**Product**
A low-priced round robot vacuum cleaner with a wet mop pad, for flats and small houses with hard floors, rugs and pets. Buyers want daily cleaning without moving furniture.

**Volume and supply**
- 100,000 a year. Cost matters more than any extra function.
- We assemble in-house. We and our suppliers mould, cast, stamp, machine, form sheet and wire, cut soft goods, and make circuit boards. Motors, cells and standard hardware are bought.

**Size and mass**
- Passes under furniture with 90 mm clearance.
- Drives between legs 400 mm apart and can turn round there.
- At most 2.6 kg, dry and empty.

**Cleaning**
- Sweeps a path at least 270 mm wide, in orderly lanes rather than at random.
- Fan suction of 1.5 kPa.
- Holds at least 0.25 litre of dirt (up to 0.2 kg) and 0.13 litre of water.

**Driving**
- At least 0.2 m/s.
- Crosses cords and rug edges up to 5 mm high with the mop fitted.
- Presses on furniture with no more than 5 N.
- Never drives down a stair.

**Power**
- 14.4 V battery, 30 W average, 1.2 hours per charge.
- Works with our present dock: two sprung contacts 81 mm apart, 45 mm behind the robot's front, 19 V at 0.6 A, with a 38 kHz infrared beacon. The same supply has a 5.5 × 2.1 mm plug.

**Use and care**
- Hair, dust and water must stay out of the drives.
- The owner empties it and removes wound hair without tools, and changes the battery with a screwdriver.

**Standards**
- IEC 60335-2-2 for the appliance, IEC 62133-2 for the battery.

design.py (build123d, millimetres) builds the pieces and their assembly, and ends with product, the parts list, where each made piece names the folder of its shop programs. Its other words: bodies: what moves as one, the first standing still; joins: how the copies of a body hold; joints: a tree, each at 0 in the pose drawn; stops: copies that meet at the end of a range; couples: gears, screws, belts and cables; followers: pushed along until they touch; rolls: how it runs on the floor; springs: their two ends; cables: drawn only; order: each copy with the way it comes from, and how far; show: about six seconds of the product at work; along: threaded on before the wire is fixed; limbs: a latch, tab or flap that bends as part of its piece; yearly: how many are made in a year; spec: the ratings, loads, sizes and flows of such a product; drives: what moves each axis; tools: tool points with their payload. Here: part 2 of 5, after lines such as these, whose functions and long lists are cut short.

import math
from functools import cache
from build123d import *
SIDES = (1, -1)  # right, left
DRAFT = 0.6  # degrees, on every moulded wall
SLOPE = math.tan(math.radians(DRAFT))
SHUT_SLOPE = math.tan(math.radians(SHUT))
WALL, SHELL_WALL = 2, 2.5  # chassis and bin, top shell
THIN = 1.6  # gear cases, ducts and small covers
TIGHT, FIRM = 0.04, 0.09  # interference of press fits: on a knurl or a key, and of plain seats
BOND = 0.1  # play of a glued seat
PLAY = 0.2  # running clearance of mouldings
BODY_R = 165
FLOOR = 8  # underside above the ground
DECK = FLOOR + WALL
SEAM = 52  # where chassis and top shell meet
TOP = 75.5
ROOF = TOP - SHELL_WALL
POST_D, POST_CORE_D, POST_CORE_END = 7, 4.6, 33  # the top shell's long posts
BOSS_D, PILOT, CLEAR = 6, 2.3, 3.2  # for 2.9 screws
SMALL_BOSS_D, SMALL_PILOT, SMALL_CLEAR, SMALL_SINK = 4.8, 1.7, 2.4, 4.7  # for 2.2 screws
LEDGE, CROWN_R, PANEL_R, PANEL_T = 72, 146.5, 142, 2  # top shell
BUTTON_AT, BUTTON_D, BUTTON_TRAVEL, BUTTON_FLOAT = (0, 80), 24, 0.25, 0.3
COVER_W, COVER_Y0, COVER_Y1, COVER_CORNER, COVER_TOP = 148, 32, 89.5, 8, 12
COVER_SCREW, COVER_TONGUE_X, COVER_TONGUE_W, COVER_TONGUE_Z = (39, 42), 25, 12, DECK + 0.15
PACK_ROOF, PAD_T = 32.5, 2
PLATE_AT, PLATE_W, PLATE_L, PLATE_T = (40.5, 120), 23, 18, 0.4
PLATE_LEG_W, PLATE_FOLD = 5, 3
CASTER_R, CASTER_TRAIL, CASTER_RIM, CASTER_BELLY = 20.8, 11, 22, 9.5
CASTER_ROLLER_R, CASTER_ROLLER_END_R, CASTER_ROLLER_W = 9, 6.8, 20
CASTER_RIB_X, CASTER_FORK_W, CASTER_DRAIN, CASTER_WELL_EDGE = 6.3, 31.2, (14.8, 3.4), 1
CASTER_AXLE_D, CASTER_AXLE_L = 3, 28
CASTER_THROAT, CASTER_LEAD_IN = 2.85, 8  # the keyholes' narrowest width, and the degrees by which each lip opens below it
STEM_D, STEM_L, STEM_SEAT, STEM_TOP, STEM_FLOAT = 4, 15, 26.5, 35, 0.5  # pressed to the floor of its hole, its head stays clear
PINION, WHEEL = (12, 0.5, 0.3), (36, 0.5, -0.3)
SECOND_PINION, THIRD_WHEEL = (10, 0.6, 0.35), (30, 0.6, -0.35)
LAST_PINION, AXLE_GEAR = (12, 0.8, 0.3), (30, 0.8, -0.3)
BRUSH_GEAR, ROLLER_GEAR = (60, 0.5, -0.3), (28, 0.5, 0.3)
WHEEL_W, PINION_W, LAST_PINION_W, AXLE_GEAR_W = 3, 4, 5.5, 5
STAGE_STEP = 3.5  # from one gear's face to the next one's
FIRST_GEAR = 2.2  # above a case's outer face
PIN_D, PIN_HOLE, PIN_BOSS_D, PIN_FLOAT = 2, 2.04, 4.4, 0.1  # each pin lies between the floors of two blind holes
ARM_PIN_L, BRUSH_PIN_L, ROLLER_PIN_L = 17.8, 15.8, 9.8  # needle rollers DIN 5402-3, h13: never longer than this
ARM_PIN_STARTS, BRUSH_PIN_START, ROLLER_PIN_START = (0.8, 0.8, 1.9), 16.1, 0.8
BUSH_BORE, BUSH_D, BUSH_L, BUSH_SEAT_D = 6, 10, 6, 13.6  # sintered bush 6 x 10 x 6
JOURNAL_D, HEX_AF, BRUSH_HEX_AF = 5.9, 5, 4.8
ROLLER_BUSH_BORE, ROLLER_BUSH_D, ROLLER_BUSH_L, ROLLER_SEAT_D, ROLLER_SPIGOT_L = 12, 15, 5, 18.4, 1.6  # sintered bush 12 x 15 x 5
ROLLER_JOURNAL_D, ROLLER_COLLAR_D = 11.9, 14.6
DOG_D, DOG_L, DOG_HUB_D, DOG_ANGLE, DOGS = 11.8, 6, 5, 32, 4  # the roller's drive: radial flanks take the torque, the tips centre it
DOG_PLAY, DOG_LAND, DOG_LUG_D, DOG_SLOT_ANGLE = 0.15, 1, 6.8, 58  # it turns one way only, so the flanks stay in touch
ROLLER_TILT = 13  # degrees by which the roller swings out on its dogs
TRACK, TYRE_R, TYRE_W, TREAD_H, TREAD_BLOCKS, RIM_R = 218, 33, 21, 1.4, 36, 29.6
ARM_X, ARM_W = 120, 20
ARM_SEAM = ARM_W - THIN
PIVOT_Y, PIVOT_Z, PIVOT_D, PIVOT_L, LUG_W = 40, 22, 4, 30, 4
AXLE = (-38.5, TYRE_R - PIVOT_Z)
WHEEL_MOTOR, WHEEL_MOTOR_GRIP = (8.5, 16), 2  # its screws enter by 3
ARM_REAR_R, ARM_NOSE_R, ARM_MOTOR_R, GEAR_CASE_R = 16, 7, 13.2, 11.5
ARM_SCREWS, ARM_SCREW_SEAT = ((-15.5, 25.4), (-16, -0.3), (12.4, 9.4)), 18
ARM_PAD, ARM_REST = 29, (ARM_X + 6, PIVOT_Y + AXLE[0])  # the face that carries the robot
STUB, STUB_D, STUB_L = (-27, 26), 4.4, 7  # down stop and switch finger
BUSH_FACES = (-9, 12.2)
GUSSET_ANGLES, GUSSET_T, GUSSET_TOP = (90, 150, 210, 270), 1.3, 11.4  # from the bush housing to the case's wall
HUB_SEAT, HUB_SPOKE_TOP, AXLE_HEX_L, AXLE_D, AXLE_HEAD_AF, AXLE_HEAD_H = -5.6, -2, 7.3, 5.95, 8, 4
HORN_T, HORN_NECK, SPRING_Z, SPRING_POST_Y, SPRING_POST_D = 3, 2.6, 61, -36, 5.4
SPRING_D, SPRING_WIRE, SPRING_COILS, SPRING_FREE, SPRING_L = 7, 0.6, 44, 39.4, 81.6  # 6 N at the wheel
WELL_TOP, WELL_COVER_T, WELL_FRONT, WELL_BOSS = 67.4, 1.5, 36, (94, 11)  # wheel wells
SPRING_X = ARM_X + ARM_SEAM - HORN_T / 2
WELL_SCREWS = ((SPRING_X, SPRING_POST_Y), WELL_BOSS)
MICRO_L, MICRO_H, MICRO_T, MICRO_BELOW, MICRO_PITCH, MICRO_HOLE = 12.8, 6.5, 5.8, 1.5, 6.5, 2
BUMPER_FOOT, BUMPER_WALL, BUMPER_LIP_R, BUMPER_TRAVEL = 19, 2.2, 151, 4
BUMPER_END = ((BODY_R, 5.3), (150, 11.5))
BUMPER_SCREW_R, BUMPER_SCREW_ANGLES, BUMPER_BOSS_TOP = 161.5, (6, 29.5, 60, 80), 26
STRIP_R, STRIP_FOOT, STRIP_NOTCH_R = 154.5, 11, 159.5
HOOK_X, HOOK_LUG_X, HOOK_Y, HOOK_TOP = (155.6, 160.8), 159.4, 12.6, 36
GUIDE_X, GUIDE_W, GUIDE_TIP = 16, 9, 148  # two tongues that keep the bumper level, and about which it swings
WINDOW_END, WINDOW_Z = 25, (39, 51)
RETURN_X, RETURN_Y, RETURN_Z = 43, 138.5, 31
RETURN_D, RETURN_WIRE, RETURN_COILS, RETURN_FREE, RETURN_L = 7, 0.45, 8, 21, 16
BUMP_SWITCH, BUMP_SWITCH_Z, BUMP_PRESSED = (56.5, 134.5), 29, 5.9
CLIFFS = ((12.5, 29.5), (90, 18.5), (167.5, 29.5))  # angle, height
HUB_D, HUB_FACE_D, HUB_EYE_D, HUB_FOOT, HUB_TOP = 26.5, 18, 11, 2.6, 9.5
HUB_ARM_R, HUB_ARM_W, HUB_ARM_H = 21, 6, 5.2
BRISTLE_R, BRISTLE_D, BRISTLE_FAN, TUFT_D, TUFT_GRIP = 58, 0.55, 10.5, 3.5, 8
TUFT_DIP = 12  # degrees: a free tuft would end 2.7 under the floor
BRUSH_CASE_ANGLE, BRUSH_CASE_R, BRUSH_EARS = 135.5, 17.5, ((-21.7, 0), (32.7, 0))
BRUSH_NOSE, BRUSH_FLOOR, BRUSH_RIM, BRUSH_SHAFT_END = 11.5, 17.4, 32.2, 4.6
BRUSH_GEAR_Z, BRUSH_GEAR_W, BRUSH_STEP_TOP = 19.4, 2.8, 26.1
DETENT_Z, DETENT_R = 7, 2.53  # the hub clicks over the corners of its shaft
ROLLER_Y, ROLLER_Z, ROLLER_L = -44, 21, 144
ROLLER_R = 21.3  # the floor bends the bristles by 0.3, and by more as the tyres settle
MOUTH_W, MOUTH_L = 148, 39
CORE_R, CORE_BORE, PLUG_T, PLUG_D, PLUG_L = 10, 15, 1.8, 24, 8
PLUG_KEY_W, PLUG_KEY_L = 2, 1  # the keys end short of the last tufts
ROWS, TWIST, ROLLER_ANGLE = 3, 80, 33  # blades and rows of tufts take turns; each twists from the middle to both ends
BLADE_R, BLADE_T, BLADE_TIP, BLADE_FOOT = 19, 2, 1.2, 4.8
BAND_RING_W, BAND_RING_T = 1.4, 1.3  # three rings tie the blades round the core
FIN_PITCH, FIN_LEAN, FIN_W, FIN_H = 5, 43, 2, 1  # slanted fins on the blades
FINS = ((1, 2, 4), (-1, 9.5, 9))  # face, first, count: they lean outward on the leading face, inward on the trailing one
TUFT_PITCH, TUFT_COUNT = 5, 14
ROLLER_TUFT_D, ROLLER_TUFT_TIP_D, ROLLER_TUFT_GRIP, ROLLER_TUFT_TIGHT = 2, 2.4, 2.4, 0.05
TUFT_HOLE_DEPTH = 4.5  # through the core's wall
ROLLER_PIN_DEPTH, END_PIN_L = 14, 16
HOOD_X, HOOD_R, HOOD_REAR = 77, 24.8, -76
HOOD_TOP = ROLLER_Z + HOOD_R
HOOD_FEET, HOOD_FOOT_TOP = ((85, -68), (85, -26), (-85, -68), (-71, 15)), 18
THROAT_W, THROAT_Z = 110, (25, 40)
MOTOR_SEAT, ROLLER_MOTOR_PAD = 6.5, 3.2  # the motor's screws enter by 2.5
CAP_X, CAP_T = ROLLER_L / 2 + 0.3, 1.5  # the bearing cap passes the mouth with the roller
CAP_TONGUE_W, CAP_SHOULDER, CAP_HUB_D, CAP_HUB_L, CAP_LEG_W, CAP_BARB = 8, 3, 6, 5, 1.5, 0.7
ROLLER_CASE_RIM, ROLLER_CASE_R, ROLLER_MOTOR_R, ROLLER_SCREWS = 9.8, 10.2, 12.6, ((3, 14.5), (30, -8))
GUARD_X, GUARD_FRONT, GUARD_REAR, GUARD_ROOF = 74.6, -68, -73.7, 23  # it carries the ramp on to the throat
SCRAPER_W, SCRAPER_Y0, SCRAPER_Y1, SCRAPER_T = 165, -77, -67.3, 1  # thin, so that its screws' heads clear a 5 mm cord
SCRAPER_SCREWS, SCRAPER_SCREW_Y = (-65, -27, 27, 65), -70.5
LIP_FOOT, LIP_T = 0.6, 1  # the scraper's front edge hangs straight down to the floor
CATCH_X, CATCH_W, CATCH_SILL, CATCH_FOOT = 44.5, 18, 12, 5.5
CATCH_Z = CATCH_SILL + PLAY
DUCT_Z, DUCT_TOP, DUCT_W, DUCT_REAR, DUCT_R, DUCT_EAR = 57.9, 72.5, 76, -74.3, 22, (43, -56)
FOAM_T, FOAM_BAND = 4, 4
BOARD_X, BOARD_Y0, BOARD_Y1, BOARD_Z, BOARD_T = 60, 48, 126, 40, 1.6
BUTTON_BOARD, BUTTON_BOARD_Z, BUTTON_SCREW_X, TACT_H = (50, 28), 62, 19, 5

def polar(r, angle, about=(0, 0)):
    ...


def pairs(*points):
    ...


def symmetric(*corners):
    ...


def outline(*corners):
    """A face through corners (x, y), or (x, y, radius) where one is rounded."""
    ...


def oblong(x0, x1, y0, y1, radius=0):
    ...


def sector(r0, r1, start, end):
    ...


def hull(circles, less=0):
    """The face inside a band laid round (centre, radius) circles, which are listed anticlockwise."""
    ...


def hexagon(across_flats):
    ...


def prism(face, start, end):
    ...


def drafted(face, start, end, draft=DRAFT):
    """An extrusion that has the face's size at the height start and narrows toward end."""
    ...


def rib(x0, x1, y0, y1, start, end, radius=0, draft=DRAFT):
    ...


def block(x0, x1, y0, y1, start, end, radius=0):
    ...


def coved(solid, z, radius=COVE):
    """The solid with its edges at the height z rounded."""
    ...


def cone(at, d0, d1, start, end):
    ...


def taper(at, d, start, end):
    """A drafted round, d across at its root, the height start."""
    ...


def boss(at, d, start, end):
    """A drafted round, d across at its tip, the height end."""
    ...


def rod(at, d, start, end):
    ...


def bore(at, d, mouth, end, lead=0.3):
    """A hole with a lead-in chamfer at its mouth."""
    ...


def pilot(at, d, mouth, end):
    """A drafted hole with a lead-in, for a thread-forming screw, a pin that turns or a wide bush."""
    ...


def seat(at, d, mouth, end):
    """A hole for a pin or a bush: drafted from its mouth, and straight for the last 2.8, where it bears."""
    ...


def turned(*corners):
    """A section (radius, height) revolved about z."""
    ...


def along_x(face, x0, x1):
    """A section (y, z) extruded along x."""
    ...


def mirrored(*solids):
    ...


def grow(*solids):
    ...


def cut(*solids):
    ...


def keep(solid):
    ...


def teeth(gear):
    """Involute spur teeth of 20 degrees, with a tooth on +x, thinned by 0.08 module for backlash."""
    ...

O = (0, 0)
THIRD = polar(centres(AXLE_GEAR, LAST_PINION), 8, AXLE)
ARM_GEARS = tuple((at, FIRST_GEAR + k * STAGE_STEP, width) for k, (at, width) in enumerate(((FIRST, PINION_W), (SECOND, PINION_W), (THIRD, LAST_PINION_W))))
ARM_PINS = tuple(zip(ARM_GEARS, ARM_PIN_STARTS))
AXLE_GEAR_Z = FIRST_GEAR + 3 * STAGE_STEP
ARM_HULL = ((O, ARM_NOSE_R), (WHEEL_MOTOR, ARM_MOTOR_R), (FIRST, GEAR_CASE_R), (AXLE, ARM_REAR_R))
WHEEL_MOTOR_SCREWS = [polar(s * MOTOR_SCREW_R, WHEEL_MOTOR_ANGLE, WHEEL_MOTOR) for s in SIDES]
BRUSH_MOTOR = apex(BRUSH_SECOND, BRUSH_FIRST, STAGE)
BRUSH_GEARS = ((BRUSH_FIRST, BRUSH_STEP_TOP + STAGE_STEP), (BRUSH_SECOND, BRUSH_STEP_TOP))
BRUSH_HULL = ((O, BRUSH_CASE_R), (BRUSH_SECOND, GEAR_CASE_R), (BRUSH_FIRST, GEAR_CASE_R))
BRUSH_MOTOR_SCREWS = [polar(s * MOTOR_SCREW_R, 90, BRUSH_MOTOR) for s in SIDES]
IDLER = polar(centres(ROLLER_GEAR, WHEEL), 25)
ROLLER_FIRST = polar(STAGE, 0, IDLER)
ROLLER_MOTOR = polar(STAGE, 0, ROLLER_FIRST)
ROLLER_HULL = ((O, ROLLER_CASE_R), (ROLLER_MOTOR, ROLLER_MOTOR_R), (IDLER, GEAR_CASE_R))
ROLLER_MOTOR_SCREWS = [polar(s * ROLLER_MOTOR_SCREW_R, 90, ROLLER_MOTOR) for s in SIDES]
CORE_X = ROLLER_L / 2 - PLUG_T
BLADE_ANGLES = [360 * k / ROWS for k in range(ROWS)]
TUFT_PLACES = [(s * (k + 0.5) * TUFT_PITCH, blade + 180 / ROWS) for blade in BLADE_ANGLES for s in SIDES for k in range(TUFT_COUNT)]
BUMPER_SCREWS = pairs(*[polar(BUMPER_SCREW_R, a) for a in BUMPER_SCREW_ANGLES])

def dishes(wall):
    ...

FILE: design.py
def make_button():  # clear: light guide and the remote control's window too
    top, flange = TOP + PANEL_T - ROOF, -BUTTON_FLOAT  # it rests on the switch, clear of the roof
    with BuildPart() as button:
        grow(turned((0, top), (BUTTON_D / 2 - 0.05, top, 0.6), (BUTTON_D / 2, flange), (BUTTON_D / 2 + 2, flange), (BUTTON_D / 2 + 2, flange - 1.2), (BUTTON_D / 2 - 1.5, flange - 1.2),
                    (BUTTON_D / 2 - 1.6, top - 1.6), (0, top - 1.6)))
        grow(boss(O, 3, top - 1, BUTTON_BOARD_Z + BOARD_T + TACT_H - ROOF))
    return button.part


def make_battery_cover():
    with BuildPart() as cover:
        grow(rib(-COVER_W / 2, COVER_W / 2, COVER_Y0, COVER_Y1, FLOOR, COVER_TOP, COVER_CORNER))
        with BuildPart(mode=Mode.SUBTRACT):  # hollowed between the rim, the ribs under the pack and the screw cups
            grow(rib(-COVER_W / 2 + THIN, COVER_W / 2 - THIN, COVER_Y0 + THIN, COVER_Y1 - THIN, COVER_TOP, DECK, COVER_CORNER - THIN))
            cut(*dishes(WALL + 0.1), *[boss(at, SMALL_SINK + 3, DECK - 1, COVER_TOP + 1) for at in pairs(COVER_SCREW)])
            cut(*[block(x - 0.6, x + 0.6, COVER_Y0, COVER_Y1, DECK - 1, COVER_TOP) for x in (-50, -17, 17, 50)])
        cut(*dishes(0))
        with Locations(*pairs(COVER_SCREW)):
            grow(rod(O, SMALL_SINK + 1, COVER_TOP, COVER_TOP + 0.1))  # bears on the chassis's boss
            cut(rod(O, SMALL_SINK, FLOOR, DECK), rod(O, SMALL_CLEAR, FLOOR, COVER_TOP + 1))
        with Locations(*pairs((COVER_TONGUE_X, COVER_Y1))):
            grow(along_x(outline((-1, COVER_TONGUE_Z), (2.6, COVER_TONGUE_Z), (2.6, DECK + 1.1), (0.2, COVER_TOP - 0.3), (-1, COVER_TOP - 0.3)), -COVER_TONGUE_W / 2, COVER_TONGUE_W / 2))
    return cover.part


def make_battery_pad():
    with BuildPart() as pad:
        with BuildSketch():
            RectangleRounded(100, 30, 3)
        extrude(amount=PAD_T)
    return pad.part


PLATE_LEG_H = WALL + 3 * math.pi / 4 * PLATE_T + PLATE_FOLD  # before it is folded


def make_charging_plate(folded=True):
    """Its two legs go through the floor and are folded over on the deck; the lead is soldered to the front one."""
    bend, edge, half = 2 * PLATE_T, PLATE_L / 2, PLATE_LEG_W / 2
    with BuildPart() as plate:
        grow(block(-PLATE_W / 2, PLATE_W / 2, -edge, edge, 0, PLATE_T, 0.5))
        with PolarLocations(0, 2):
            cut(block(-half - 0.6, half + 0.6, edge - bend, edge + 1, -1, 1))  # bend reliefs
            grow(along_x(Pos(edge - bend, bend) * sector(PLATE_T, bend, -90, 0), -half, half))
            grow(block(-half, half, edge - PLATE_T, edge, bend, WALL if folded else PLATE_LEG_H))
            if folded:
                grow(along_x(Pos(edge - bend, WALL) * sector(PLATE_T, bend, 0, 90), -half, half))
                grow(block(-half, half, edge - bend - PLATE_FOLD, edge - bend, WALL + PLATE_T, WALL + bend))
    return plate.part


# ---------------------------------------------------------------- bumper
def bumper_r(z):
    return BODY_R - SLOPE * (z - BUMPER_FOOT)


def bumper_plan():
    (x0, y0), (x1, y1) = BUMPER_END
    return outline(*symmetric((x1, y1), (2 * x0 - x1, 2 * y0 - y1), (2 * x0 - x1, 2 * BODY_R)))


def window_band(gap):
    """The infrared window, wedged toward the inside and square at its ends; with gap, its opening."""
    (z0, z1), flare = WINDOW_Z, 0.35
    inner = [(bumper_r(z) - BUMPER_WALL - 3 * gap, z) for z in (z0 + flare - gap, z1 - flare + gap)]
    outer = [(bumper_r(z) + 3 * gap, z) for z in (z1 + gap, z0 - gap)]
    end = WINDOW_END - math.degrees(gap / BODY_R)
    return turned(*inner, *outer) & drafted(outline(O, *symmetric(polar(2 * BODY_R, end), polar(2 * BODY_R, 70))), z0 - 1, z1 + 1)


def make_bumper():
    under, top = LEDGE + PLAY, LEDGE + PLAY + WALL
    (x, y), forward = BUMP_SWITCH, Plane((0, 0, 0), x_dir=(-1, 0, 0), z_dir=(0, 1, 0))
    with BuildPart() as bumper:
        grow(turned((BODY_R, BUMPER_FOOT), (bumper_r(top), top - 0.6, 5), (BUMPER_LIP_R, top + 0.3), (BUMPER_LIP_R, under + 0.3),
                    (bumper_r(under) - BUMPER_WALL, under - 0.4, 3), (BODY_R - BUMPER_WALL, BUMPER_FOOT)))
        keep(prism(bumper_plan(), 0, TOP + 1))
        cut(window_band(0.05))
        with Locations(*BUMPER_SCREWS):
            grow(taper(O, 5.2, BUMPER_BOSS_TOP, BUMPER_FOOT))
            cut(pilot(O, SMALL_PILOT, BUMPER_FOOT, BUMPER_BOSS_TOP - 1.2))
        # Spring seats with the pegs that end the travel, pads that press the switches, and guide tongues
        face = RETURN_Y + RETURN_L
        inside = [boss((RETURN_X, RETURN_Z), RETURN_D + 0.6, BODY_R, face), boss((RETURN_X, RETURN_Z), 4.2, face + 1, RETURN_Y + BUMPER_TRAVEL),
                  rib(x + 2.6, x + 6.6, BUMP_SWITCH_Z + 0.5, BUMP_SWITCH_Z + MICRO_T - 0.5, BODY_R, y + BUMP_PRESSED + BUMPER_TRAVEL),
                  rib(GUIDE_X - GUIDE_W / 2, GUIDE_X + GUIDE_W / 2, SEAM + 0.1, SEAM + 0.1 + WALL, BODY_R, GUIDE_TIP)]
        grow(*mirrored(*[(forward * feature) & rod(O, 2 * BODY_R - WALL, 0, TOP) for feature in inside]))
    return bumper.part


def make_bumper_window():
    with BuildPart() as window:
        add(window_band(0))
    return window.part


def strip_sinks():
    return [taper(at, SMALL_SINK + 0.1, STRIP_FOOT, BUMPER_FOOT - WALL) for at in BUMPER_SCREWS]


def make_bumper_strip():
    rim, top = BODY_R - 0.4, BUMPER_FOOT
    with BuildPart() as strip:
        grow(turned((STRIP_R, STRIP_FOOT), (STRIP_R + 2.7, STRIP_FOOT), (rim, top - 2.5), (rim, top), (rim - 1.7, top), (rim - 1.8, top - 1.3),
                    (STRIP_R + 2, STRIP_FOOT + WALL), (STRIP_R, STRIP_FOOT + WALL)))
        keep(prism(bumper_plan(), 0, TOP))
        above = turned((STRIP_R, STRIP_FOOT + 1), (STRIP_R + 2.7, STRIP_FOOT + 1), (rim - 0.3, top - 2), (rim - 0.3, HOOK_TOP), (STRIP_R, HOOK_TOP))
        grow(*[boss(at, 7, STRIP_FOOT, top) & above for at in BUMPER_SCREWS])
        for angle, _ in CLIFFS:  # the cliff sensors look down through these notches
            cut(Rot(0, 0, angle) * prism(outline((STRIP_R - 3, -16.5), (STRIP_NOTCH_R - 0.3, -12, 3), (STRIP_NOTCH_R + 0.2, 0, 100), (STRIP_NOTCH_R - 0.3, 12, 3), (STRIP_R - 3, 16.5)), 0, TOP))
        cut(*strip_sinks(), *[rod(at, SMALL_CLEAR, STRIP_FOOT, top) for at in BUMPER_SCREWS])
        foot = STRIP_FOOT + 1
        grow(*mirrored(rib(*HOOK_X, HOOK_Y - 3.4, HOOK_Y + SLOPE * (SEAM - foot) - 0.05, foot, HOOK_TOP) & above))  # hooks
    return strip.part


# ---------------------------------------------------------------- caster
def caster_dome(wall=0):
    return turned((0, CASTER_BELLY + wall), (CASTER_R - 1.5 - wall, CASTER_BELLY + wall, 9 - wall), (CASTER_R - 0.05 - wall, CASTER_RIM - 2), (CASTER_R - wall, CASTER_RIM), (0, CASTER_RIM))


def caster_pocket(wall=0):
    """The room for the roller: its rear wall follows the barrel."""
    x, rear = CASTER_ROLLER_W / 2 + 0.5 + wall, CASTER_TRAIL - CASTER_ROLLER_R - 1 - wall
    plan = outline((-x, 2 * CASTER_R), (-x, rear + 2.4), (0, rear - 0.6, 20 + wall), (x, rear + 2.4), (x, 2 * CASTER_R))
    return drafted(plan, 0, 2 * CASTER_ROLLER_R + 0.8 + wall)


def caster_axle_core():
    """A keyhole in both cheeks, into which the axle snaps. Its closed ends keep the axle from walking."""
    end, half, lip = CASTER_AXLE_L / 2 + PLAY, CASTER_THROAT / 2, CASTER_ROLLER_R - 1
    mouth = half + lip * math.tan(math.radians(CASTER_LEAD_IN))
    throat = along_x(Pos(CASTER_TRAIL, 0) * outline(*symmetric((mouth, 0), (half, lip), (half, CASTER_ROLLER_R))), -end, end)
    return throat + Plane.YZ * rod((CASTER_TRAIL, CASTER_ROLLER_R), CASTER_AXLE_D, -end, end)


def make_caster_body():
    foot = CASTER_ROLLER_R - 3
    with BuildPart() as body:
        grow(caster_dome())
        fork = outline((0, -1.6, 22), *symmetric((CASTER_FORK_W / 2 - 3.1, 2), (CASTER_FORK_W / 2, 8), (CASTER_FORK_W / 2, 13.2), (CASTER_FORK_W / 2 - 4.1, 16.6)))
        grow(drafted(fork, CASTER_RIM - 1, foot))
        with Locations(*pairs((CASTER_RIB_X, 0))):  # skids that lift it over cords and rug edges
            grow(along_x(outline((-17, CASTER_BELLY + 4), (-13, CASTER_BELLY - 2, 6), (1, foot + 0.8), (1, CASTER_BELLY + 4)), -0.8, 0.8))
        with BuildPart(mode=Mode.SUBTRACT):
            grow(caster_dome(THIN))
            cut(caster_pocket(THIN + 0.6), boss(O, 8, CASTER_BELLY, CASTER_RIM + 1))
        grow(boss(O, 7.6, CASTER_RIM - 2, STEM_SEAT - 0.05))
        cut(caster_pocket(), caster_axle_core(), bore(O, STEM_D - FIRM, STEM_SEAT - 0.05, STEM_TOP + STEM_FLOAT - STEM_L))
        cut(*[rod(at, 1.2, 0, CASTER_RIM) for at in pairs(CASTER_DRAIN)])
    return body.part


def make_caster_roller():
    half = CASTER_ROLLER_W / 2
    with BuildPart() as roller:
        with BuildSketch(Plane.XZ):
            with BuildLine():
                ThreePointArc((CASTER_ROLLER_END_R, -half), (CASTER_ROLLER_R, 0), (CASTER_ROLLER_END_R, half))
                Polyline((CASTER_ROLLER_END_R, half), (0, half), (0, -half), (CASTER_ROLLER_END_R, -half))
            make_face()
        revolve()
        cut(*[boss(O, CASTER_AXLE_D + PLAY, s * half, 0) for s in SIDES], *[turned((3, s * half), (5.4, s * half), (5.2, s), (3.2, s)) for s in SIDES])
    return roller.part


def headed_profile(d, length):
    return [(0, -length), (d / 2 - 0.3, -length), (d / 2, 0.6 - length), (d / 2, 0), (3.5, 0), (3.5, 1), (3.1, 1.4), (0, 1.4)]


def make_caster_stem():  # knurled at its tip
    with BuildPart() as stem:
        grow(turned(*headed_profile(STEM_D, STEM_L)))
    return stem.part


# ---------------------------------------------------------------- gears
def make_motor_pinion(shaft=2):
    with BuildPart() as pinion:
        grow(prism(teeth(PINION), 0, PINION_W))
        cut(bore(O, shaft - TIGHT, 0, PINION_W, 0.2))
    return pinion.part


def make_roller_pinion():
    return make_motor_pinion(2.3)


def make_step_gear(wheel=WHEEL, pinion=PINION, width=PINION_W):
    with BuildPart() as gear:
        grow(prism(teeth(wheel), 0, WHEEL_W), prism(teeth(pinion), WHEEL_W, WHEEL_W + width))
        cut(turned((2.6, 0), (6.8, 0), (6.6, 1.2), (2.8, 1.2)), bore(O, PIN_D + 0.12, 0, WHEEL_W + width, 0.2))
    return gear.part


def make_second_gear():
    return make_step_gear(WHEEL, SECOND_PINION)


def make_third_gear():
    return make_step_gear(THIRD_WHEEL, LAST_PINION, LAST_PINION_W)


def make_idler_gear():
    with BuildPart() as gear:
        grow(prism(teeth(WHEEL), 0, WHEEL_W))
        cut(turned((2.6, 0), (6.8, 0), (6.6, 1.2), (2.8, 1.2)), bore(O, PIN_D + 0.12, 0, WHEEL_W, 0.2))
    return gear.part


def make_axle_gear():
    with BuildPart() as gear:
        grow(prism(teeth(AXLE_GEAR), 0, AXLE_GEAR_W))
        cut(turned((6.4, 0), (8.8, 0), (8.6, 3), (6.6, 3)), prism(hexagon(AXLE_HEAD_AF - TIGHT), 0, AXLE_HEAD_H), rod(O, 5, 0, AXLE_GEAR_W))
    return gear.part


def detent(r, z, half):
    """A ring with sloped flanks that reaches in to the radius r."""
    return turned((r, z - half), (r + 0.6, z - half - 0.6), (r + 0.6, z + half + 0.6), (r, z + half))


def make_brush_gear():
    """The last gear of a side brush drive, with the brush's shaft. Its underside is z = 0."""
    journal, tip = HUB_TOP + 0.9 - BRUSH_GEAR_Z, BRUSH_SHAFT_END - BRUSH_GEAR_Z
    with BuildPart() as gear:
        grow(prism(teeth(BRUSH_GEAR), 0, BRUSH_GEAR_W), rod(O, 9, -0.3, 0), taper(O, JOURNAL_D, 0, journal), drafted(hexagon(BRUSH_HEX_AF), journal, tip))
        cut(turned((3.4, BRUSH_GEAR_W), (12.6, BRUSH_GEAR_W), (12.4, THIN), (3.6, THIN)), detent(DETENT_R - 0.03, DETENT_Z - BRUSH_GEAR_Z, 0.3))
        step = BRUSH_PIN_START - PIN_FLOAT - BRUSH_GEAR_Z
        cut(pilot(O, PIN_D + 0.24, BRUSH_GEAR_W, step), taper(O, 1.4, step, journal - 1))
    return gear.part


def wedges(angle, start, end):
    """The dogs, or their slots: sectors about the axis, drafted from start."""
    wedge = drafted(outline(polar(2, -angle / 2), polar(DOG_D, -angle / 2), polar(DOG_D, angle / 2), polar(2, angle / 2)), start, end)
    return [Rot(0, 0, 360 * k / DOGS) * wedge for k in range(DOGS)]


ROLLER_FACE = ROLLER_L / 2 - HOOD_X  # the roller's end, as a depth in the gear case
ROLLER_BUSH_TOP = FIRST_GEAR + STAGE_STEP - 1.4
ROLLER_TEETH = (FIRST_GEAR + STAGE_STEP - PLAY, FIRST_GEAR + STAGE_STEP + WHEEL_W + 0.4)
DOG_RELIEF = (DOG_L - DOG_LAND) / 2  # on each side of the land, tips and socket part by the roller's tilt
DOG_FLARE = DOG_RELIEF * math.tan(math.radians(ROLLER_TILT))

def make_roller_gear():
    """The last gear of the roller's drive, with its hollow journal and the dogs that turn the roller. Depths as in its case."""
    (face, top), journal, tip = ROLLER_TEETH, ROLLER_FACE + 0.3, ROLLER_FACE - DOG_L
    tips = turned((0, journal), (DOG_D / 2 + 0.02, journal), (DOG_D / 2 - 0.02, tip + DOG_RELIEF), (DOG_D / 2 - DOG_FLARE, tip), (0, tip))
    with BuildPart() as gear:
        grow(prism(teeth(ROLLER_GEAR), face, top), rod(O, ROLLER_COLLAR_D, ROLLER_BUSH_TOP + 0.1, face), taper(O, ROLLER_JOURNAL_D + 0.06, face, journal))
        grow(taper(O, DOG_HUB_D, journal, tip), *[dog & tips for dog in wedges(DOG_ANGLE, journal, tip)])
        floor = journal + 1.8
        cut(turned((2.4, top), (4.3, top), (4.15, floor), (2.55, floor)), pilot(O, PIN_D + 0.28, top, ROLLER_PIN_START - PIN_FLOAT), taper(O, 2, tip, journal))
    return gear.part


# ---------------------------------------------------------------- wheel modules
def make_pivot_pin():  # knurled under its head
    with BuildPart() as pin:
        grow(turned(*headed_profile(PIVOT_D, PIVOT_L)))
    return pin.part


def arm_body(wall=0):
    return drafted(hull(ARM_HULL, wall), ARM_SEAM, wall)


def arm_boss_cores():
    return [taper(at, 2.6, 0, ARM_SCREW_SEAT - THIN - 8) for at in ARM_SCREWS]


def make_right_arm_case():
    inner, outer = BUSH_FACES
    neck, spring = HORN_NECK / 2, SPRING_Z - PIVOT_Z
    with BuildPart() as case:
        grow(arm_body(), rib(AXLE[0] - 4, AXLE[0] + 4, ARM_PAD - 5, ARM_PAD, ARM_SEAM, 0))
        horn = outline((-3.5, spring - 7), (4.5, spring - 7), (neck, spring - 1.2), (neck, spring + 1), (3, spring + 1.8), (3, spring + 3.4), (-neck, spring + 3.4), (-neck, spring - 2))
        grow(prism(horn, ARM_SEAM - HORN_T, ARM_SEAM))  # the spring's hook
        cut(coved(arm_body(THIN), THIN, THIN / 2))
        # Bush housing with its gussets, pivot tube, gear studs and screw bosses
        grow(boss(AXLE, BUSH_SEAT_D - 0.2, 1, inner), boss(AXLE, BUSH_SEAT_D - 0.2, 1, outer), boss(O, 7, 1, ARM_SEAM), rod(O, 7, -0.55, 1))
        gusset = rib(BUSH_D / 2 + 0.5, ARM_REAR_R + 2, -GUSSET_T / 2, GUSSET_T / 2, 1, GUSSET_TOP)
        grow(*[(Location(AXLE, a) * gusset) & arm_body(THIN / 2) for a in GUSSET_ANGLES])
        grow(*[boss(at, PIN_BOSS_D, 1, face - 0.1) for at, face, _ in ARM_GEARS], *[boss(at, SMALL_BOSS_D - 0.2, 1, ARM_SCREW_SEAT - THIN) for at in ARM_SCREWS])
        grow(*[rod(at, 6.8, 1, WHEEL_MOTOR_GRIP) for at in WHEEL_MOTOR_SCREWS])
        cut(seat(AXLE, BUSH_D - FIRM, inner, inner + BUSH_L), seat(AXLE, BUSH_D - FIRM, outer, outer - BUSH_L), taper(AXLE, 8.4, outer, inner))
        cut(cone(O, PIVOT_D + 0.12, PIVOT_D + 0.46, -0.55, ARM_SEAM), *[seat(at, PIN_HOLE, face - 0.1, start - PIN_FLOAT) for (at, face, _), start in ARM_PINS])
        cut(*[pilot(at, SMALL_PILOT, ARM_SCREW_SEAT - THIN, ARM_SCREW_SEAT - THIN - 6.5) for at in ARM_SCREWS], *arm_boss_cores())
        cut(rod(WHEEL_MOTOR, 6.5, 0, THIN), *[rod(at, CLEAR, 0, WHEEL_MOTOR_GRIP) for at in WHEEL_MOTOR_SCREWS])
    return case.part


def arm_cover_sinks():
    return [rod(at, SMALL_SINK, ARM_SCREW_SEAT, ARM_W) for at in ARM_SCREWS]


def make_right_arm_cover():
    with BuildPart() as cover:
        grow(prism(hull(ARM_HULL), ARM_SEAM, ARM_W))
        chamfer(cover.edges().group_by(Axis.Z)[-1], 0.8)
        # The lip laps the seam; studs take the gear pins' ends
        lip = prism(hull(ARM_HULL, THIN + 0.1), ARM_SEAM - 1.2, ARM_SEAM) - prism(hull(ARM_HULL, THIN + 1.1), 0, ARM_W)
        grow(lip - rod(O, 12, 0, ARM_W) - rod(AXLE, 2 * ARM_REAR_R - 2, 0, ARM_W), boss(STUB, STUB_D - 0.05, ARM_W - 1, ARM_W + STUB_L))
        grow(*[rod(at, 7, ARM_W - 1, ARM_W + 0.55) for at in (O, THIRD)])
        studs = [(at, face + WHEEL_W + width + 0.2, start + ARM_PIN_L + PIN_FLOAT) for (at, face, width), start in ARM_PINS]
        grow(*[boss(at, PIN_BOSS_D, ARM_SEAM + 1, end) for at, end, _ in studs], *[boss(at, SMALL_SINK + 2.4, ARM_SEAM + 1, ARM_SCREW_SEAT - THIN) for at in ARM_SCREWS])
        cut(*[seat(at, PIN_HOLE, end, floor) for at, end, floor in studs], rod(O, PIVOT_D + 0.15, ARM_SEAM, ARM_W + 1))
        cut(*arm_cover_sinks(), *[rod(at, SMALL_CLEAR, 0, ARM_W) for at in ARM_SCREWS])
    return cover.part


def make_left_arm_case():
    with BuildPart() as case:
        add(make_right_arm_case())
        mirror(about=Plane.XY, mode=Mode.REPLACE)
    return case.part


def make_left_arm_cover():
    with BuildPart() as cover:
        add(make_right_arm_cover())
        mirror(about=Plane.XY, mode=Mode.REPLACE)
    return cover.part


AXLE_L = ARM_X + AXLE_GEAR_Z - TRACK / 2 - HUB_SEAT  # from the tip to the head
AXLE_TAP = 7


def make_axle():
    with BuildPart() as axle:
        grow(prism(hexagon(HEX_AF), 0, AXLE_HEX_L), rod(O, AXLE_D, AXLE_HEX_L, AXLE_L), prism(hexagon(AXLE_HEAD_AF), AXLE_L, AXLE_L + AXLE_HEAD_H))
        cut(rod(O, 3, 0, AXLE_TAP), rod(O, 2.5, 0, AXLE_TAP + 1.5))  # M3
    return axle.part


def rim_body():
    return taper(O, 2 * RIM_R, TYRE_W / 2, -TYRE_W / 2)


def hub_sink():
    return taper(O, 6.6, -TYRE_W / 2, HUB_SEAT - 1.8)


def make_wheel_hub():
    """Open toward the arm, which lies at +z."""
    half, end = TYRE_W / 2, HUB_SEAT + AXLE_HEX_L + 0.1
    with BuildPart() as hub:
        grow(rim_body())
        room = taper(O, 2 * (RIM_R - THIN), half, WALL - half) - boss(O, 9.6, 1 - half, end)
        spokes = [Rot(0, 0, a) * rib(4, RIM_R - 1, -0.65, 0.65, 1 - half, HUB_SPOKE_TOP) for a in range(0, 360, 60)]
        cut(room.cut(*spokes))
        corners = [e for e in hub.edges() if WALL - half - 0.01 < e.center().Z < HUB_SPOKE_TOP - 1 and 4.5 < math.hypot(*tuple(e @ 0.5)[:2]) < RIM_R - 1]
        fillet(corners, THIN / 2)
        cut(hub_sink(), rod(O, CLEAR, -half, 0), drafted(hexagon(HEX_AF + 0.18), end, HUB_SEAT))
    return hub.part


def make_tyre():
    """Moulded over its hub, in a grade that bonds to ABS."""
    half, base = TYRE_W / 2, TYRE_R - TREAD_H
    wide = math.pi * TYRE_R / TREAD_BLOCKS - 0.55
    with BuildPart() as tyre:
        Cylinder(base, TYRE_W)
        cut(rim_body())
        for s in SIDES:  # two staggered rows of blocks that point at each other
            plan = outline(*symmetric((0.35, s * 0.15), (wide, s * 2.4), (wide, s * half)))
            tread = (Plane.YZ * prism(plan, base - 0.6, TYRE_R + 1)) & turned((base - 1, -half), (TYRE_R - 0.5, -half), (TYRE_R, 2 - half), (TYRE_R, half - 2), (TYRE_R - 0.5, half), (base - 1, half)).rotate(Axis.Z, 180)
            with PolarLocations(0, TREAD_BLOCKS, s * 90 / TREAD_BLOCKS):
                add(tread)
    return tyre.part


def well_cover_plan():
    return oblong(WELL_BOSS[0] - 5, SPRING_X + 5, SPRING_POST_Y - 5, WELL_FRONT, 3)


def make_well_cover():  # keeps a wheel's dust from the boards, and its spring on the post
    with BuildPart() as cover:
        with BuildSketch():
            add(well_cover_plan())
            with Locations(*WELL_SCREWS):
                Circle(CLEAR / 2, mode=Mode.SUBTRACT)
            with Locations(ARM_REST):
                Circle(POST_D / 2 + 1, mode=Mode.SUBTRACT)
        extrude(amount=WELL_COVER_T)
    return cover.part


def make_arm_spring():
    loop = SPRING_D - SPRING_WIRE / 2
    with BuildPart() as spring:
        with BuildSketch(Plane.XY.offset(loop)):
            Circle(SPRING_D / 2)
            Circle(SPRING_D / 2 - SPRING_WIRE, mode=Mode.SUBTRACT)
        extrude(amount=SPRING_L - 2 * loop)
        grow(rod(O, SPRING_D - 0.2, loop, loop + 0.5), rod(O, SPRING_D - 0.2, SPRING_L - loop - 0.5, SPRING_L - loop))
        with Locations((0, 0, SPRING_D / 2), (0, 0, SPRING_L - SPRING_D / 2)):
            Torus((SPRING_D - SPRING_WIRE) / 2, SPRING_WIRE / 2, rotation=(90, 0, 0))
    return spring.part


def make_return_spring():
    with BuildPart() as spring:
        with BuildSketch():
            Circle(RETURN_D / 2)
            Circle(RETURN_D / 2 - RETURN_WIRE, mode=Mode.SUBTRACT)
        extrude(amount=RETURN_L)
    return spring.part


# ---------------------------------------------------------------- side brushes
def brush_case_body(wall=0):
    return drafted(hull(BRUSH_HULL, wall), BRUSH_RIM, BRUSH_FLOOR + wall)


def brush_ears(start, end):
    return [prism(hull(((at, 4), (inner, 6))), start, end) for at, inner in zip(BRUSH_EARS, ((-12, 0), (22, 0)))]


def make_brush_case():
    floor = BRUSH_FLOOR + THIN
    with BuildPart() as case:
        grow(brush_case_body(), *brush_ears(BRUSH_RIM - THIN, BRUSH_RIM), boss(O, BUSH_SEAT_D - 0.2, BRUSH_FLOOR + 1, BRUSH_NOSE))
        cut(coved(brush_case_body(THIN), floor, THIN / 2))
        studs = [(at, top - WHEEL_W - PINION_W - 0.05) for at, top in BRUSH_GEARS]
        grow(*[boss(at, PIN_BOSS_D, floor - 1, end) for at, end in studs], *[boss(at, PIN_BOSS_D, BRUSH_FLOOR + 1, BRUSH_PIN_START - 1.2) for at, _ in studs])
        cut(*[seat(at, PIN_HOLE, end, BRUSH_PIN_START - PIN_FLOAT) for at, end in studs], *[rod(at, CLEAR, BRUSH_FLOOR, BRUSH_RIM) for at in BRUSH_EARS])
        cut(seat(O, BUSH_D - FIRM, floor, floor - BUSH_L), rod(O, 7, BRUSH_NOSE, floor))
    return case.part


def make_brush_lid():
    top = BRUSH_RIM + THIN
    with BuildPart() as lid:
        grow(prism(hull(BRUSH_HULL), BRUSH_RIM, top), *brush_ears(BRUSH_RIM, top))
        grow(prism(hull(BRUSH_HULL, THIN + 0.1), BRUSH_RIM - 1.5, BRUSH_RIM) - prism(hull(BRUSH_HULL, THIN + 1.2), 0, top))
        studs = [*[(at, face + 0.2) for at, face in BRUSH_GEARS], (O, BRUSH_GEAR_Z + BRUSH_GEAR_W + 0.2)]
        grow(*[boss(at, PIN_BOSS_D - 0.2, BRUSH_RIM + 1, end) for at, end in studs])
        cut(*[seat(at, PIN_HOLE, end, BRUSH_PIN_START + BRUSH_PIN_L + PIN_FLOAT) for at, end in studs])
        cut(rod(BRUSH_MOTOR, 6.5, BRUSH_RIM, top), *[rod(at, 2.2, BRUSH_RIM, top) for at in BRUSH_MOTOR_SCREWS], *[rod(at, CLEAR, BRUSH_RIM, top) for at in BRUSH_EARS])
    return lid.part


def make_felt_seal(journal=JOURNAL_D, seat_d=BUSH_SEAT_D):
    with BuildPart() as seal:
        with BuildSketch():
            Circle(seat_d / 2 - 0.3)
            Circle(journal / 2 - 0.25, mode=Mode.SUBTRACT)
        extrude(amount=1)
    return seal.part


def make_roller_felt():  # keeps hair out of the roller's bush
    return make_felt_seal(ROLLER_JOURNAL_D, ROLLER_SEAT_D - 0.6)


TUFT_Z = HUB_FOOT + HUB_ARM_H / 2
TUFT_SLOPE = math.tan(math.radians(TUFT_DIP))
TUFT_AIM = Rot(0, 90 + TUFT_DIP, 0)  # z along a tuft


def hub_dome(wall=0):
    return turned((0, HUB_FOOT + 0.4 + wall), (HUB_EYE_D / 2, HUB_FOOT + 0.4 + wall), (HUB_EYE_D / 2 + 0.2, HUB_FOOT + wall), (HUB_FACE_D / 2 - wall / 2, HUB_FOOT + wall),
                  (HUB_D / 2 - wall, HUB_FOOT + HUB_ARM_H), (HUB_D / 2 - 0.05 - wall, HUB_TOP), (0, HUB_TOP))


def brush_hub_blank():
    """The hub as moulded, before it is drilled for its tufts."""
    with BuildPart() as hub:
        grow(hub_dome())
        with PolarLocations(0, 3):
            grow(rib(HUB_FACE_D / 2 - 1, HUB_ARM_R, -HUB_ARM_W / 2, HUB_ARM_W / 2, HUB_FOOT + HUB_ARM_H, HUB_FOOT + 0.05))
            top, root = HUB_FOOT + HUB_ARM_H, HUB_D / 2 - 1
            back = outline((root, top), (HUB_ARM_R, top), (root, top + 0.9 * TUFT_SLOPE * (HUB_ARM_R - root)))  # rises with the tuft's hole
            grow(Plane.XZ * prism(back, -HUB_ARM_W / 2, HUB_ARM_W / 2))
        cut(turned((4.6, HUB_FOOT + 2), (8.4, HUB_FOOT + 2), (HUB_D / 2 - THIN - 0.1, HUB_FOOT + HUB_ARM_H + 0.3), (HUB_D / 2 - THIN, HUB_TOP), (4.4, HUB_TOP)))
        cut(drafted(hexagon(BRUSH_HEX_AF + 0.06), HUB_TOP, BRUSH_SHAFT_END - 0.2), rod(O, 3, BRUSH_SHAFT_END - 0.6, BRUSH_SHAFT_END))  # with a pocket for the shaft's gate
        grow(detent(DETENT_R, DETENT_Z, 0.2))
    return hub.part


def drilled(d, depth):
    """A drilled hole with its point, from z = 0 downward."""
    return turned((0, 2), (d / 2, 2), (d / 2, -depth), (0, -depth - 0.3 * d))


def make_brush_hub():
    with BuildPart() as hub:
        add(brush_hub_blank())
        with PolarLocations(0, 3):
            cut(Pos(HUB_ARM_R, 0, TUFT_Z) * TUFT_AIM * drilled(TUFT_D, TUFT_GRIP))
    return hub.part


def make_brush_tuft():
    """A bundle of bristles along +x that leaves the hub at the origin and fans out."""
    spots = [O, *[polar(r, a + 11) for r, first in ((0.7, 0), (1.21, 30), (1.4, 0)) for a in range(first, 360, 60)]]
    reach = BRISTLE_R - HUB_ARM_R
    with BuildPart() as tuft:
        grow(TUFT_AIM * rod(O, TUFT_D + FIRM, -TUFT_GRIP, 1.2))
        bristles = []
        for y, z in spots:
            spread, droop = y / 1.4 * BRISTLE_FAN, BRISTLE_D / 2 + 0.05 + 0.15 * (z + 1.4) - z - TUFT_Z
            path = Edge.make_three_point_arc((0.5, y, z - 0.5 * TUFT_SLOPE), (reach / 2, y + 0.36 * (spread - y), z + (droop - TUFT_SLOPE * reach) / 4), (reach - spread ** 2 / 110, spread, z + droop))
            bristles.append(Solid.sweep(Face(Wire.make_circle(BRISTLE_D / 2, Plane(path @ 0, z_dir=path % 0))), path))
        grow(*bristles)
    return tuft.part


# ---------------------------------------------------------------- main roller
def row_angle(x):
    """How far a row stands from its mean place at x: the rows meet as chevrons in the middle."""
    return TWIST * (0.5 - abs(x) / CORE_X)


def twisted(section):
    """A section (y, z) carried along a row, from the middle to the right end."""
    stations = [Rot(row_angle(x), 0, 0) * (Plane.YZ.offset(x) * section.outer_wire()) for x in (k * CORE_X / (2 * TUFT_COUNT) for k in range(2 * TUFT_COUNT + 1))]
    first, *others = [Solid.make_loft(stations[2 * k:2 * k + 3]) for k in range(TUFT_COUNT)]
    return first.fuse(*others)


def tuft_place(x, row):
    """Where a tuft leaves the core, with z along it."""
    return Rot(row + row_angle(x), 0, 0) * Location((x, 0, -CORE_R), (180, 0, 0))


def core_pin(s):
    """The bore from one end of the core to its middle, with a plain seat and two keyways for the plug."""
    r, start, end = CORE_BORE / 2, s * (CORE_X - PLUG_L), s * (CORE_X + 40)
    keyways = Rot(0, 0, -ROLLER_ANGLE) * block(-PLUG_KEY_W / 2 - 0.1, PLUG_KEY_W / 2 + 0.1, -r - 0.9, r + 0.9, s * (CORE_X - PLUG_KEY_L - 0.3), end)
    return Plane.YZ * (turned((0, 0), (r - SLOPE * abs(start), 0), (r, start), (r, end), (0, end)) + keyways)


def roller_core_blank():
    """The core as moulded, before it is drilled for its tufts."""
    with BuildPart() as core:
        Cylinder(CORE_R, 2 * CORE_X, rotation=(0, 90, 0))
        cut(*[core_pin(s) for s in SIDES])
    return core.part


def make_roller_core():
    with BuildPart() as core:
        add(roller_core_blank())
        cut(*[tuft_place(*at) * rod(O, ROLLER_TUFT_D, -TUFT_HOLE_DEPTH, 1) for at in TUFT_PLACES])
    return core.part


def blade_fin(x, face):
    """A slanted fin that starts at x, on a blade's leading (1) or trailing (-1) face."""
    profile = ((-FIN_W / 2 - 0.4, -0.3), (-FIN_W / 4, FIN_H), (FIN_W / 4, FIN_H), (FIN_W / 2 + 0.4, -0.3))
    low, high, sections = CORE_R + 0.2, BLADE_R - 0.4, []
    for r in (low, (low + high) / 2, high):
        at = x + face * (r - CORE_R) * math.tan(math.radians(FIN_LEAN))
        skin = (BLADE_T + (BLADE_TIP - BLADE_T) * (r - CORE_R) / (BLADE_R - CORE_R)) / 2
        helix = r * math.radians(TWIST) / CORE_X
        sections.append(Rot(row_angle(at), 0, 0) * Wire.make_polygon([(at + u, -face * (skin + h) - helix * u, -r) for u, h in profile]))
    return Solid.make_loft(sections)


def blade_body():
    """The blades and their rings, solid where the core will lie."""
    section = outline(*symmetric((BLADE_FOOT / 2 - 0.3, 1 - CORE_R), (BLADE_FOOT / 2, -CORE_R - 0.5), (BLADE_T / 2, -CORE_R - 1.1), (BLADE_TIP / 2, -BLADE_R)))
    blade = twisted(section).fuse(*[blade_fin(first + k * FIN_PITCH, face) for face, first, count in FINS for k in range(count)])
    with BuildPart() as blades:
        grow(*[Rot(a, 0, 0) * blade for a in BLADE_ANGLES])
        grow(*[Plane.YZ * rod(O, 2 * (CORE_R + BAND_RING_T), *span) for span in ((0, BAND_RING_W / 2), (CORE_X - BAND_RING_W, CORE_X))])
        mirror(about=Plane.YZ)
    return blades.part


def make_roller_blade():
    """Three chevron blades and their rings, moulded over the core in one shot, in the tyres' grade, which bonds to ABS."""
    with BuildPart() as blades:
        add(blade_body())
        cut(Plane.YZ * rod(O, 2 * CORE_R, -ROLLER_L, ROLLER_L))
    return blades.part


def make_roller_tuft():
    """A bundle of 0.15 bristles, trimmed to the roller's radius after tufting."""
    r, height = (ROLLER_TUFT_D + ROLLER_TUFT_TIGHT) / 2, ROLLER_R - CORE_R
    with BuildPart() as tuft:
        grow(turned((0, -ROLLER_TUFT_GRIP), (r, -ROLLER_TUFT_GRIP), (r, 1), (ROLLER_TUFT_TIP_D / 2, height), (0, height)))
    return tuft.part


PLUG_FLOOR = PLUG_T - DOG_L - 0.8


def plug_socket():
    """The dogs' slots in a bore with a flared mouth, and under them the blind hole of the pin."""
    r = (DOG_D + DOG_PLAY) / 2
    room = turned((0, PLUG_T), (r + DOG_FLARE, PLUG_T), (r, PLUG_T - DOG_RELIEF), (r - 0.04, PLUG_FLOOR), (0, PLUG_FLOOR))
    slots = [slot & room for slot in wedges(DOG_SLOT_ANGLE, PLUG_T, PLUG_FLOOR)]
    return taper(O, DOG_LUG_D, PLUG_T, PLUG_FLOOR) + slots + seat(O, 3 + BOND / 2, PLUG_FLOOR, -ROLLER_PIN_DEPTH)


def make_roller_plug():
    """Its flange is the hair shield. The slots take the drive at one end, the round hole a pin at the other."""
    r, back, end = (CORE_BORE - BOND) / 2, PLUG_FLOOR - THIN, -ROLLER_PIN_DEPTH - 1.4
    with BuildPart() as plug:
        grow(turned((0, PLUG_T), (PLUG_D / 2, PLUG_T), (PLUG_D / 2, 0), (r, 0), (r + SLOPE * back, back + 0.5), (r - 0.5, back), (3.2, back), (3.1, end), (0, end)))
        grow(*[block(-PLUG_KEY_W / 2, PLUG_KEY_W / 2, s * r - 0.7, s * r + 0.7, -PLUG_KEY_L, 0) for s in SIDES])
        cut(plug_socket())
    return plug.part


def make_bearing_cap():
    """A bridge across the mouth's right end, with y up from the roller's axis. Its hub reaches into the plug and bears the pin."""
    outer, inner, deck, foot = MOUTH_L / 2 - 0.1, MOUTH_L / 2 - 0.1 - CAP_LEG_W, DECK + 0.1 - ROLLER_Z, FLOOR - 1.5 - ROLLER_Z
    tongue, barb = CAP_TONGUE_W / 2, MOUTH_L / 2 + CAP_BARB
    bridge = outline(*symmetric((tongue - 0.8, CAP_SHOULDER + 4), (tongue, CAP_SHOULDER + 3), (tongue, CAP_SHOULDER), (outer, CAP_SHOULDER, 2), (outer, deck + 3.5), (barb, deck + 0.6), (barb, deck), (outer, deck),
                                (outer, foot), (inner, foot), (inner, -1, 1), (tongue + 4, -1), (tongue, -tongue)))
    with BuildPart() as cap:
        grow(prism(bridge, 0, CAP_T), taper(O, CAP_HUB_D, 0, -CAP_HUB_L))
        cut(bore(O, 3.12, -CAP_HUB_L, CORE_X - ROLLER_PIN_DEPTH + END_PIN_L + PLAY - CAP_X))
    return cap.part


def hood_body(wall=0):
    """Arched over the roller in front, flat toward the bin."""
    front, rear, top = ROLLER_Y + HOOD_R - wall, HOOD_REAR + wall, HOOD_TOP - wall
    lean = SLOPE * (top - DECK)
    section = outline((front + 0.15, DECK - wall), (front + 0.15 - lean, top, HOOD_R - wall), (rear + lean, top), (rear, DECK - wall))
    return along_x(section, -HOOD_X - 1, HOOD_X + 1) & rib(wall - HOOD_X, HOOD_X - wall, -BODY_R, 0, DECK - wall, TOP)


def hood_rear_cores():
    """The throat, the recess of its gasket, and the windows of the guard's latches."""
    rear, x, z = Plane.XZ.offset(-HOOD_REAR - 3), THROAT_W / 2 + FOAM_BAND + 1.2, (THROAT_Z[1] - THROAT_Z[0]) / 2 + FOAM_BAND + 1.2
    return [rear * block(-THROAT_W / 2, THROAT_W / 2, *THROAT_Z, 0, 60, 2), INLET_PLACE * rib(-x, x, -z, z, 40, 0, 3, 1.5),
            *mirrored(rear * block(CATCH_X - CATCH_W / 2 - 1, CATCH_X + CATCH_W / 2 + 1, CATCH_SILL, CATCH_SILL + 4.5, 0, 60))]


def hood_side_cores():
    """Holes for the gear case's spigot, the motor's boss and its screws."""
    holes = ((O, ROLLER_SEAT_D), (ROLLER_MOTOR, 10.1), *[(at, 2.8) for at in ROLLER_MOTOR_SCREWS])
    return [Plane.YZ * rod((ROLLER_Y + y, ROLLER_Z + z), d, 3 - HOOD_X, -HOOD_X - 60) for (y, z), d in holes]


def hood_foot_cores():
    return [taper(at, BOSS_D + 0.2, DECK, HOOD_FOOT_TOP) for at in HOOD_FEET]


def hood_stops():
    """Ribs on the end walls: two take the bearing cap's tongue and shoulders, one backs it, and two at each end stop the guard above and in front."""
    tongue, shoulder = CAP_TONGUE_W / 2 + 0.15, ROLLER_Z + CAP_SHOULDER + 0.05
    ribs = [(CAP_X + 0.6, ROLLER_Y + s * (tongue + 0.6), shoulder) for s in SIDES] + [(CAP_X + CAP_T + 0.4, ROLLER_Y, ROLLER_Z - 3)]
    stops = [rib(x, HOOD_X, y - 0.6, y + 0.6, foot, HOOD_TOP, draft=-DRAFT) for x, y, foot in ribs]
    y = (GUARD_FRONT + GUARD_REAR) / 2
    stops += mirrored(rib(GUARD_X - 2, HOOD_X, y - 0.6, y + 0.6, GUARD_ROOF + THIN + 0.05, HOOD_TOP, draft=-DRAFT),
                      rib(GUARD_X - 1.6, HOOD_X, GUARD_FRONT + 0.2, GUARD_FRONT + 1.4, DECK + 0.5, HOOD_TOP, draft=-DRAFT))
    return [stop & hood_body(WALL / 2) for stop in stops]


def make_roller_housing():
    motor_y, motor_z = ROLLER_Y + ROLLER_MOTOR[0], ROLLER_Z + ROLLER_MOTOR[1]
    with BuildPart() as hood:
        grow(hood_body(), rib(-HOOD_X, WALL + 0.3 - HOOD_X, ROLLER_Y + 10, HOOD_FEET[3][1], DECK, motor_z + 12))  # with the motor's plate
        grow(block(-HOOD_X, 1 - HOOD_X, motor_y - MOTOR_SEAT, motor_y + MOTOR_SEAT, DECK, motor_z + 12))  # seats for the gear case and the motor
        grow(*[block(-HOOD_X, WALL + 0.3 - HOOD_X, motor_y + s * MOTOR_SEAT - 0.5, motor_y + s * MOTOR_SEAT + 0.5, DECK, motor_z + 12) for s in SIDES])
        grow(*[boss(at, BOSS_D + 3.4, DECK, HOOD_FOOT_TOP + WALL) for at in HOOD_FEET])
        grow(*[block(min(x, math.copysign(HOOD_X - 1, x)), max(x, math.copysign(HOOD_X - 1, x)), y - 4, y + 4, DECK, DECK + 2.4) for x, y in HOOD_FEET])
        grow(*[boss(at, BOSS_D, HOOD_TOP - 1, DUCT_Z) for at in pairs(DUCT_EAR)])
        cut(hood_body(WALL), *hood_foot_cores(), *hood_rear_cores(), *hood_side_cores())
        grow(*hood_stops())
        cut(*[rod(at, CLEAR, DECK, HOOD_FOOT_TOP + WALL) for at in HOOD_FEET], *[pilot(at, PILOT, DUCT_Z, HOOD_TOP) for at in pairs(DUCT_EAR)])
    return hood.part


def flipped(point):
    """A point of the roller's drive as its case has it, which is moulded facing the other way."""
    return point[0], -point[1]


ROLLER_CASE_HULL = [(flipped(at), r) for at, r in reversed(ROLLER_HULL)]


def roller_case_body(wall=0):
    return drafted(hull(ROLLER_CASE_HULL, wall), ROLLER_CASE_RIM, wall)


def make_roller_gear_case():
    top = ROLLER_BUSH_TOP
    studs = ((flipped(ROLLER_FIRST), FIRST_GEAR - 0.1), (flipped(IDLER), FIRST_GEAR + STAGE_STEP - 0.1))
    with BuildPart() as case:
        grow(roller_case_body(), *[taper(flipped(at), SMALL_BOSS_D + 0.6, ROLLER_CASE_RIM, 0) for at in ROLLER_SCREWS])
        cut(roller_case_body(THIN))
        grow(boss(O, ROLLER_SEAT_D - 0.2, 1, top), taper(O, ROLLER_SEAT_D - PLAY, 0, -ROLLER_SPIGOT_L), *[boss(at, PIN_BOSS_D, 1, end) for at, end in studs])
        grow(*[boss(flipped(at), 6.4, 1, ROLLER_MOTOR_PAD) for at in ROLLER_MOTOR_SCREWS])
        cut(pilot(O, ROLLER_BUSH_D - TIGHT, top, top - ROLLER_BUSH_L), taper(O, ROLLER_BUSH_BORE + 1, top, -3), *[seat(at, PIN_HOLE, end, ROLLER_PIN_START - PIN_FLOAT) for at, end in studs])
        cut(boss(flipped(ROLLER_MOTOR), 10.1, ROLLER_MOTOR_PAD, 0), *[boss(flipped(at), 2.8, ROLLER_MOTOR_PAD, 0) for at in ROLLER_MOTOR_SCREWS])
        cut(*[pilot(flipped(at), SMALL_PILOT, ROLLER_CASE_RIM, THIN) for at in ROLLER_SCREWS])
    return case.part


def make_roller_gear_cover():
    rim, top = ROLLER_CASE_RIM, ROLLER_CASE_RIM + WALL
    with BuildPart() as cover:
        grow(prism(hull(ROLLER_CASE_HULL), rim, top), *[rod(flipped(at), SMALL_BOSS_D + 0.6, rim, top) for at in ROLLER_SCREWS])
        grow(prism(hull(ROLLER_CASE_HULL, THIN + 0.1), rim - 0.5, rim) - prism(hull(ROLLER_CASE_HULL, THIN + 1.2), 0, top))
        studs = ((O, rim - 0.5), (flipped(IDLER), FIRST_GEAR + STAGE_STEP + WHEEL_W + 0.2), (flipped(ROLLER_FIRST), FIRST_GEAR + WHEEL_W + PINION_W + 0.2))
        grow(*[rod(at, PIN_BOSS_D, end, rim) for at, end in studs])
        cut(*[seat(at, PIN_HOLE, end, ROLLER_PIN_START + ROLLER_PIN_L + PIN_FLOAT) for at, end in studs], *[rod(flipped(at), SMALL_CLEAR, rim, top) for at in ROLLER_SCREWS])
        cut(rod(flipped(ROLLER_MOTOR), 4.5, rim, rim + 0.9))  # clears the motor's shaft
    return cover.part


def behind_latch(x, reach):
    """A latch's width, which grows toward its root, from the leg's back over reach."""
    half = CATCH_W / 2 + SHUT_SLOPE * (GUARD_ROOF - CATCH_FOOT)
    side = outline((x - CATCH_W / 2, CATCH_FOOT), (x + CATCH_W / 2, CATCH_FOOT), (x + half, GUARD_ROOF), (x - half, GUARD_ROOF))
    return Plane.XZ * prism(side, -GUARD_REAR - 2, -GUARD_REAR + reach)


def make_guard():
    """It clicks into the slot behind the mouth, and the scraper that it carries hides it. It comes off to clear the throat. All but its latches"""
    roof = GUARD_ROOF + THIN
    with BuildPart() as guard:
        grow(block(-GUARD_X, GUARD_X, GUARD_REAR, GUARD_FRONT, GUARD_ROOF, roof), rib(-GUARD_X, GUARD_X, GUARD_REAR, GUARD_FRONT, GUARD_ROOF, FLOOR))
        cut(coved(rib(THIN - GUARD_X, GUARD_X - THIN, GUARD_REAR - 5, GUARD_FRONT - THIN + 0.2, FLOOR, GUARD_ROOF, 1.2), GUARD_ROOF, THIN / 2))
        with Locations(*[(x, SCRAPER_SCREW_Y) for x in SCRAPER_SCREWS]):
            grow(boss(O, SMALL_BOSS_D - 0.3, GUARD_ROOF + 0.5, FLOOR))
            cut(pilot(O, SMALL_PILOT, FLOOR, FLOOR + 7), taper(O, 2.4, roof, FLOOR + 8.5))
        # Two latches hang from the roof and catch in the housing's windows
        leg = GUARD_REAR
        latch = outline((leg, GUARD_ROOF), (leg - 0.15, CATCH_Z + 3), (leg - 1.1, CATCH_Z + 0.6), (leg - 1.1, CATCH_Z), (leg + 0.05, CATCH_Z),
                        (leg + 0.15, CATCH_FOOT), (leg + 1.05, CATCH_FOOT), (leg + 1.3, GUARD_ROOF))
        grow(*mirrored(along_x(latch, 0, GUARD_X) & behind_latch(CATCH_X, 2)))
    return guard.part


def make_scraper():
    foot = FLOOR - SCRAPER_T
    with BuildPart() as scraper:
        grow(block(-SCRAPER_W / 2, SCRAPER_W / 2, SCRAPER_Y0, SCRAPER_Y1, foot, FLOOR), rib(-SCRAPER_W / 2, SCRAPER_W / 2, SCRAPER_Y1 - LIP_T, SCRAPER_Y1, foot, LIP_FOOT))
        with Locations(*[(x, SCRAPER_SCREW_Y) for x in SCRAPER_SCREWS]):
            cut(rod(O, SMALL_CLEAR, foot, FLOOR))
        with Locations(*pairs((CATCH_X, 0))):
            cut(block(-CATCH_W / 2 - 2.5, CATCH_W / 2 + 2.5, SCRAPER_Y0 - 1, SCRAPER_SCREW_Y, foot, FLOOR))  # open behind the latches' tabs, for a finger
    return scraper.part


# ---------------------------------------------------------------- air path
def gasket(width, height):
    with BuildPart() as frame:
        with BuildSketch():
            RectangleRounded(width + 2 * FOAM_BAND, height + 2 * FOAM_BAND, 2)
            RectangleRounded(width, height, 2, mode=Mode.SUBTRACT)
        extrude(amount=FOAM_T)
    return frame.part


def make_inlet_gasket():
    return gasket(THROAT_W, THROAT_Z[1] - THROAT_Z[0])
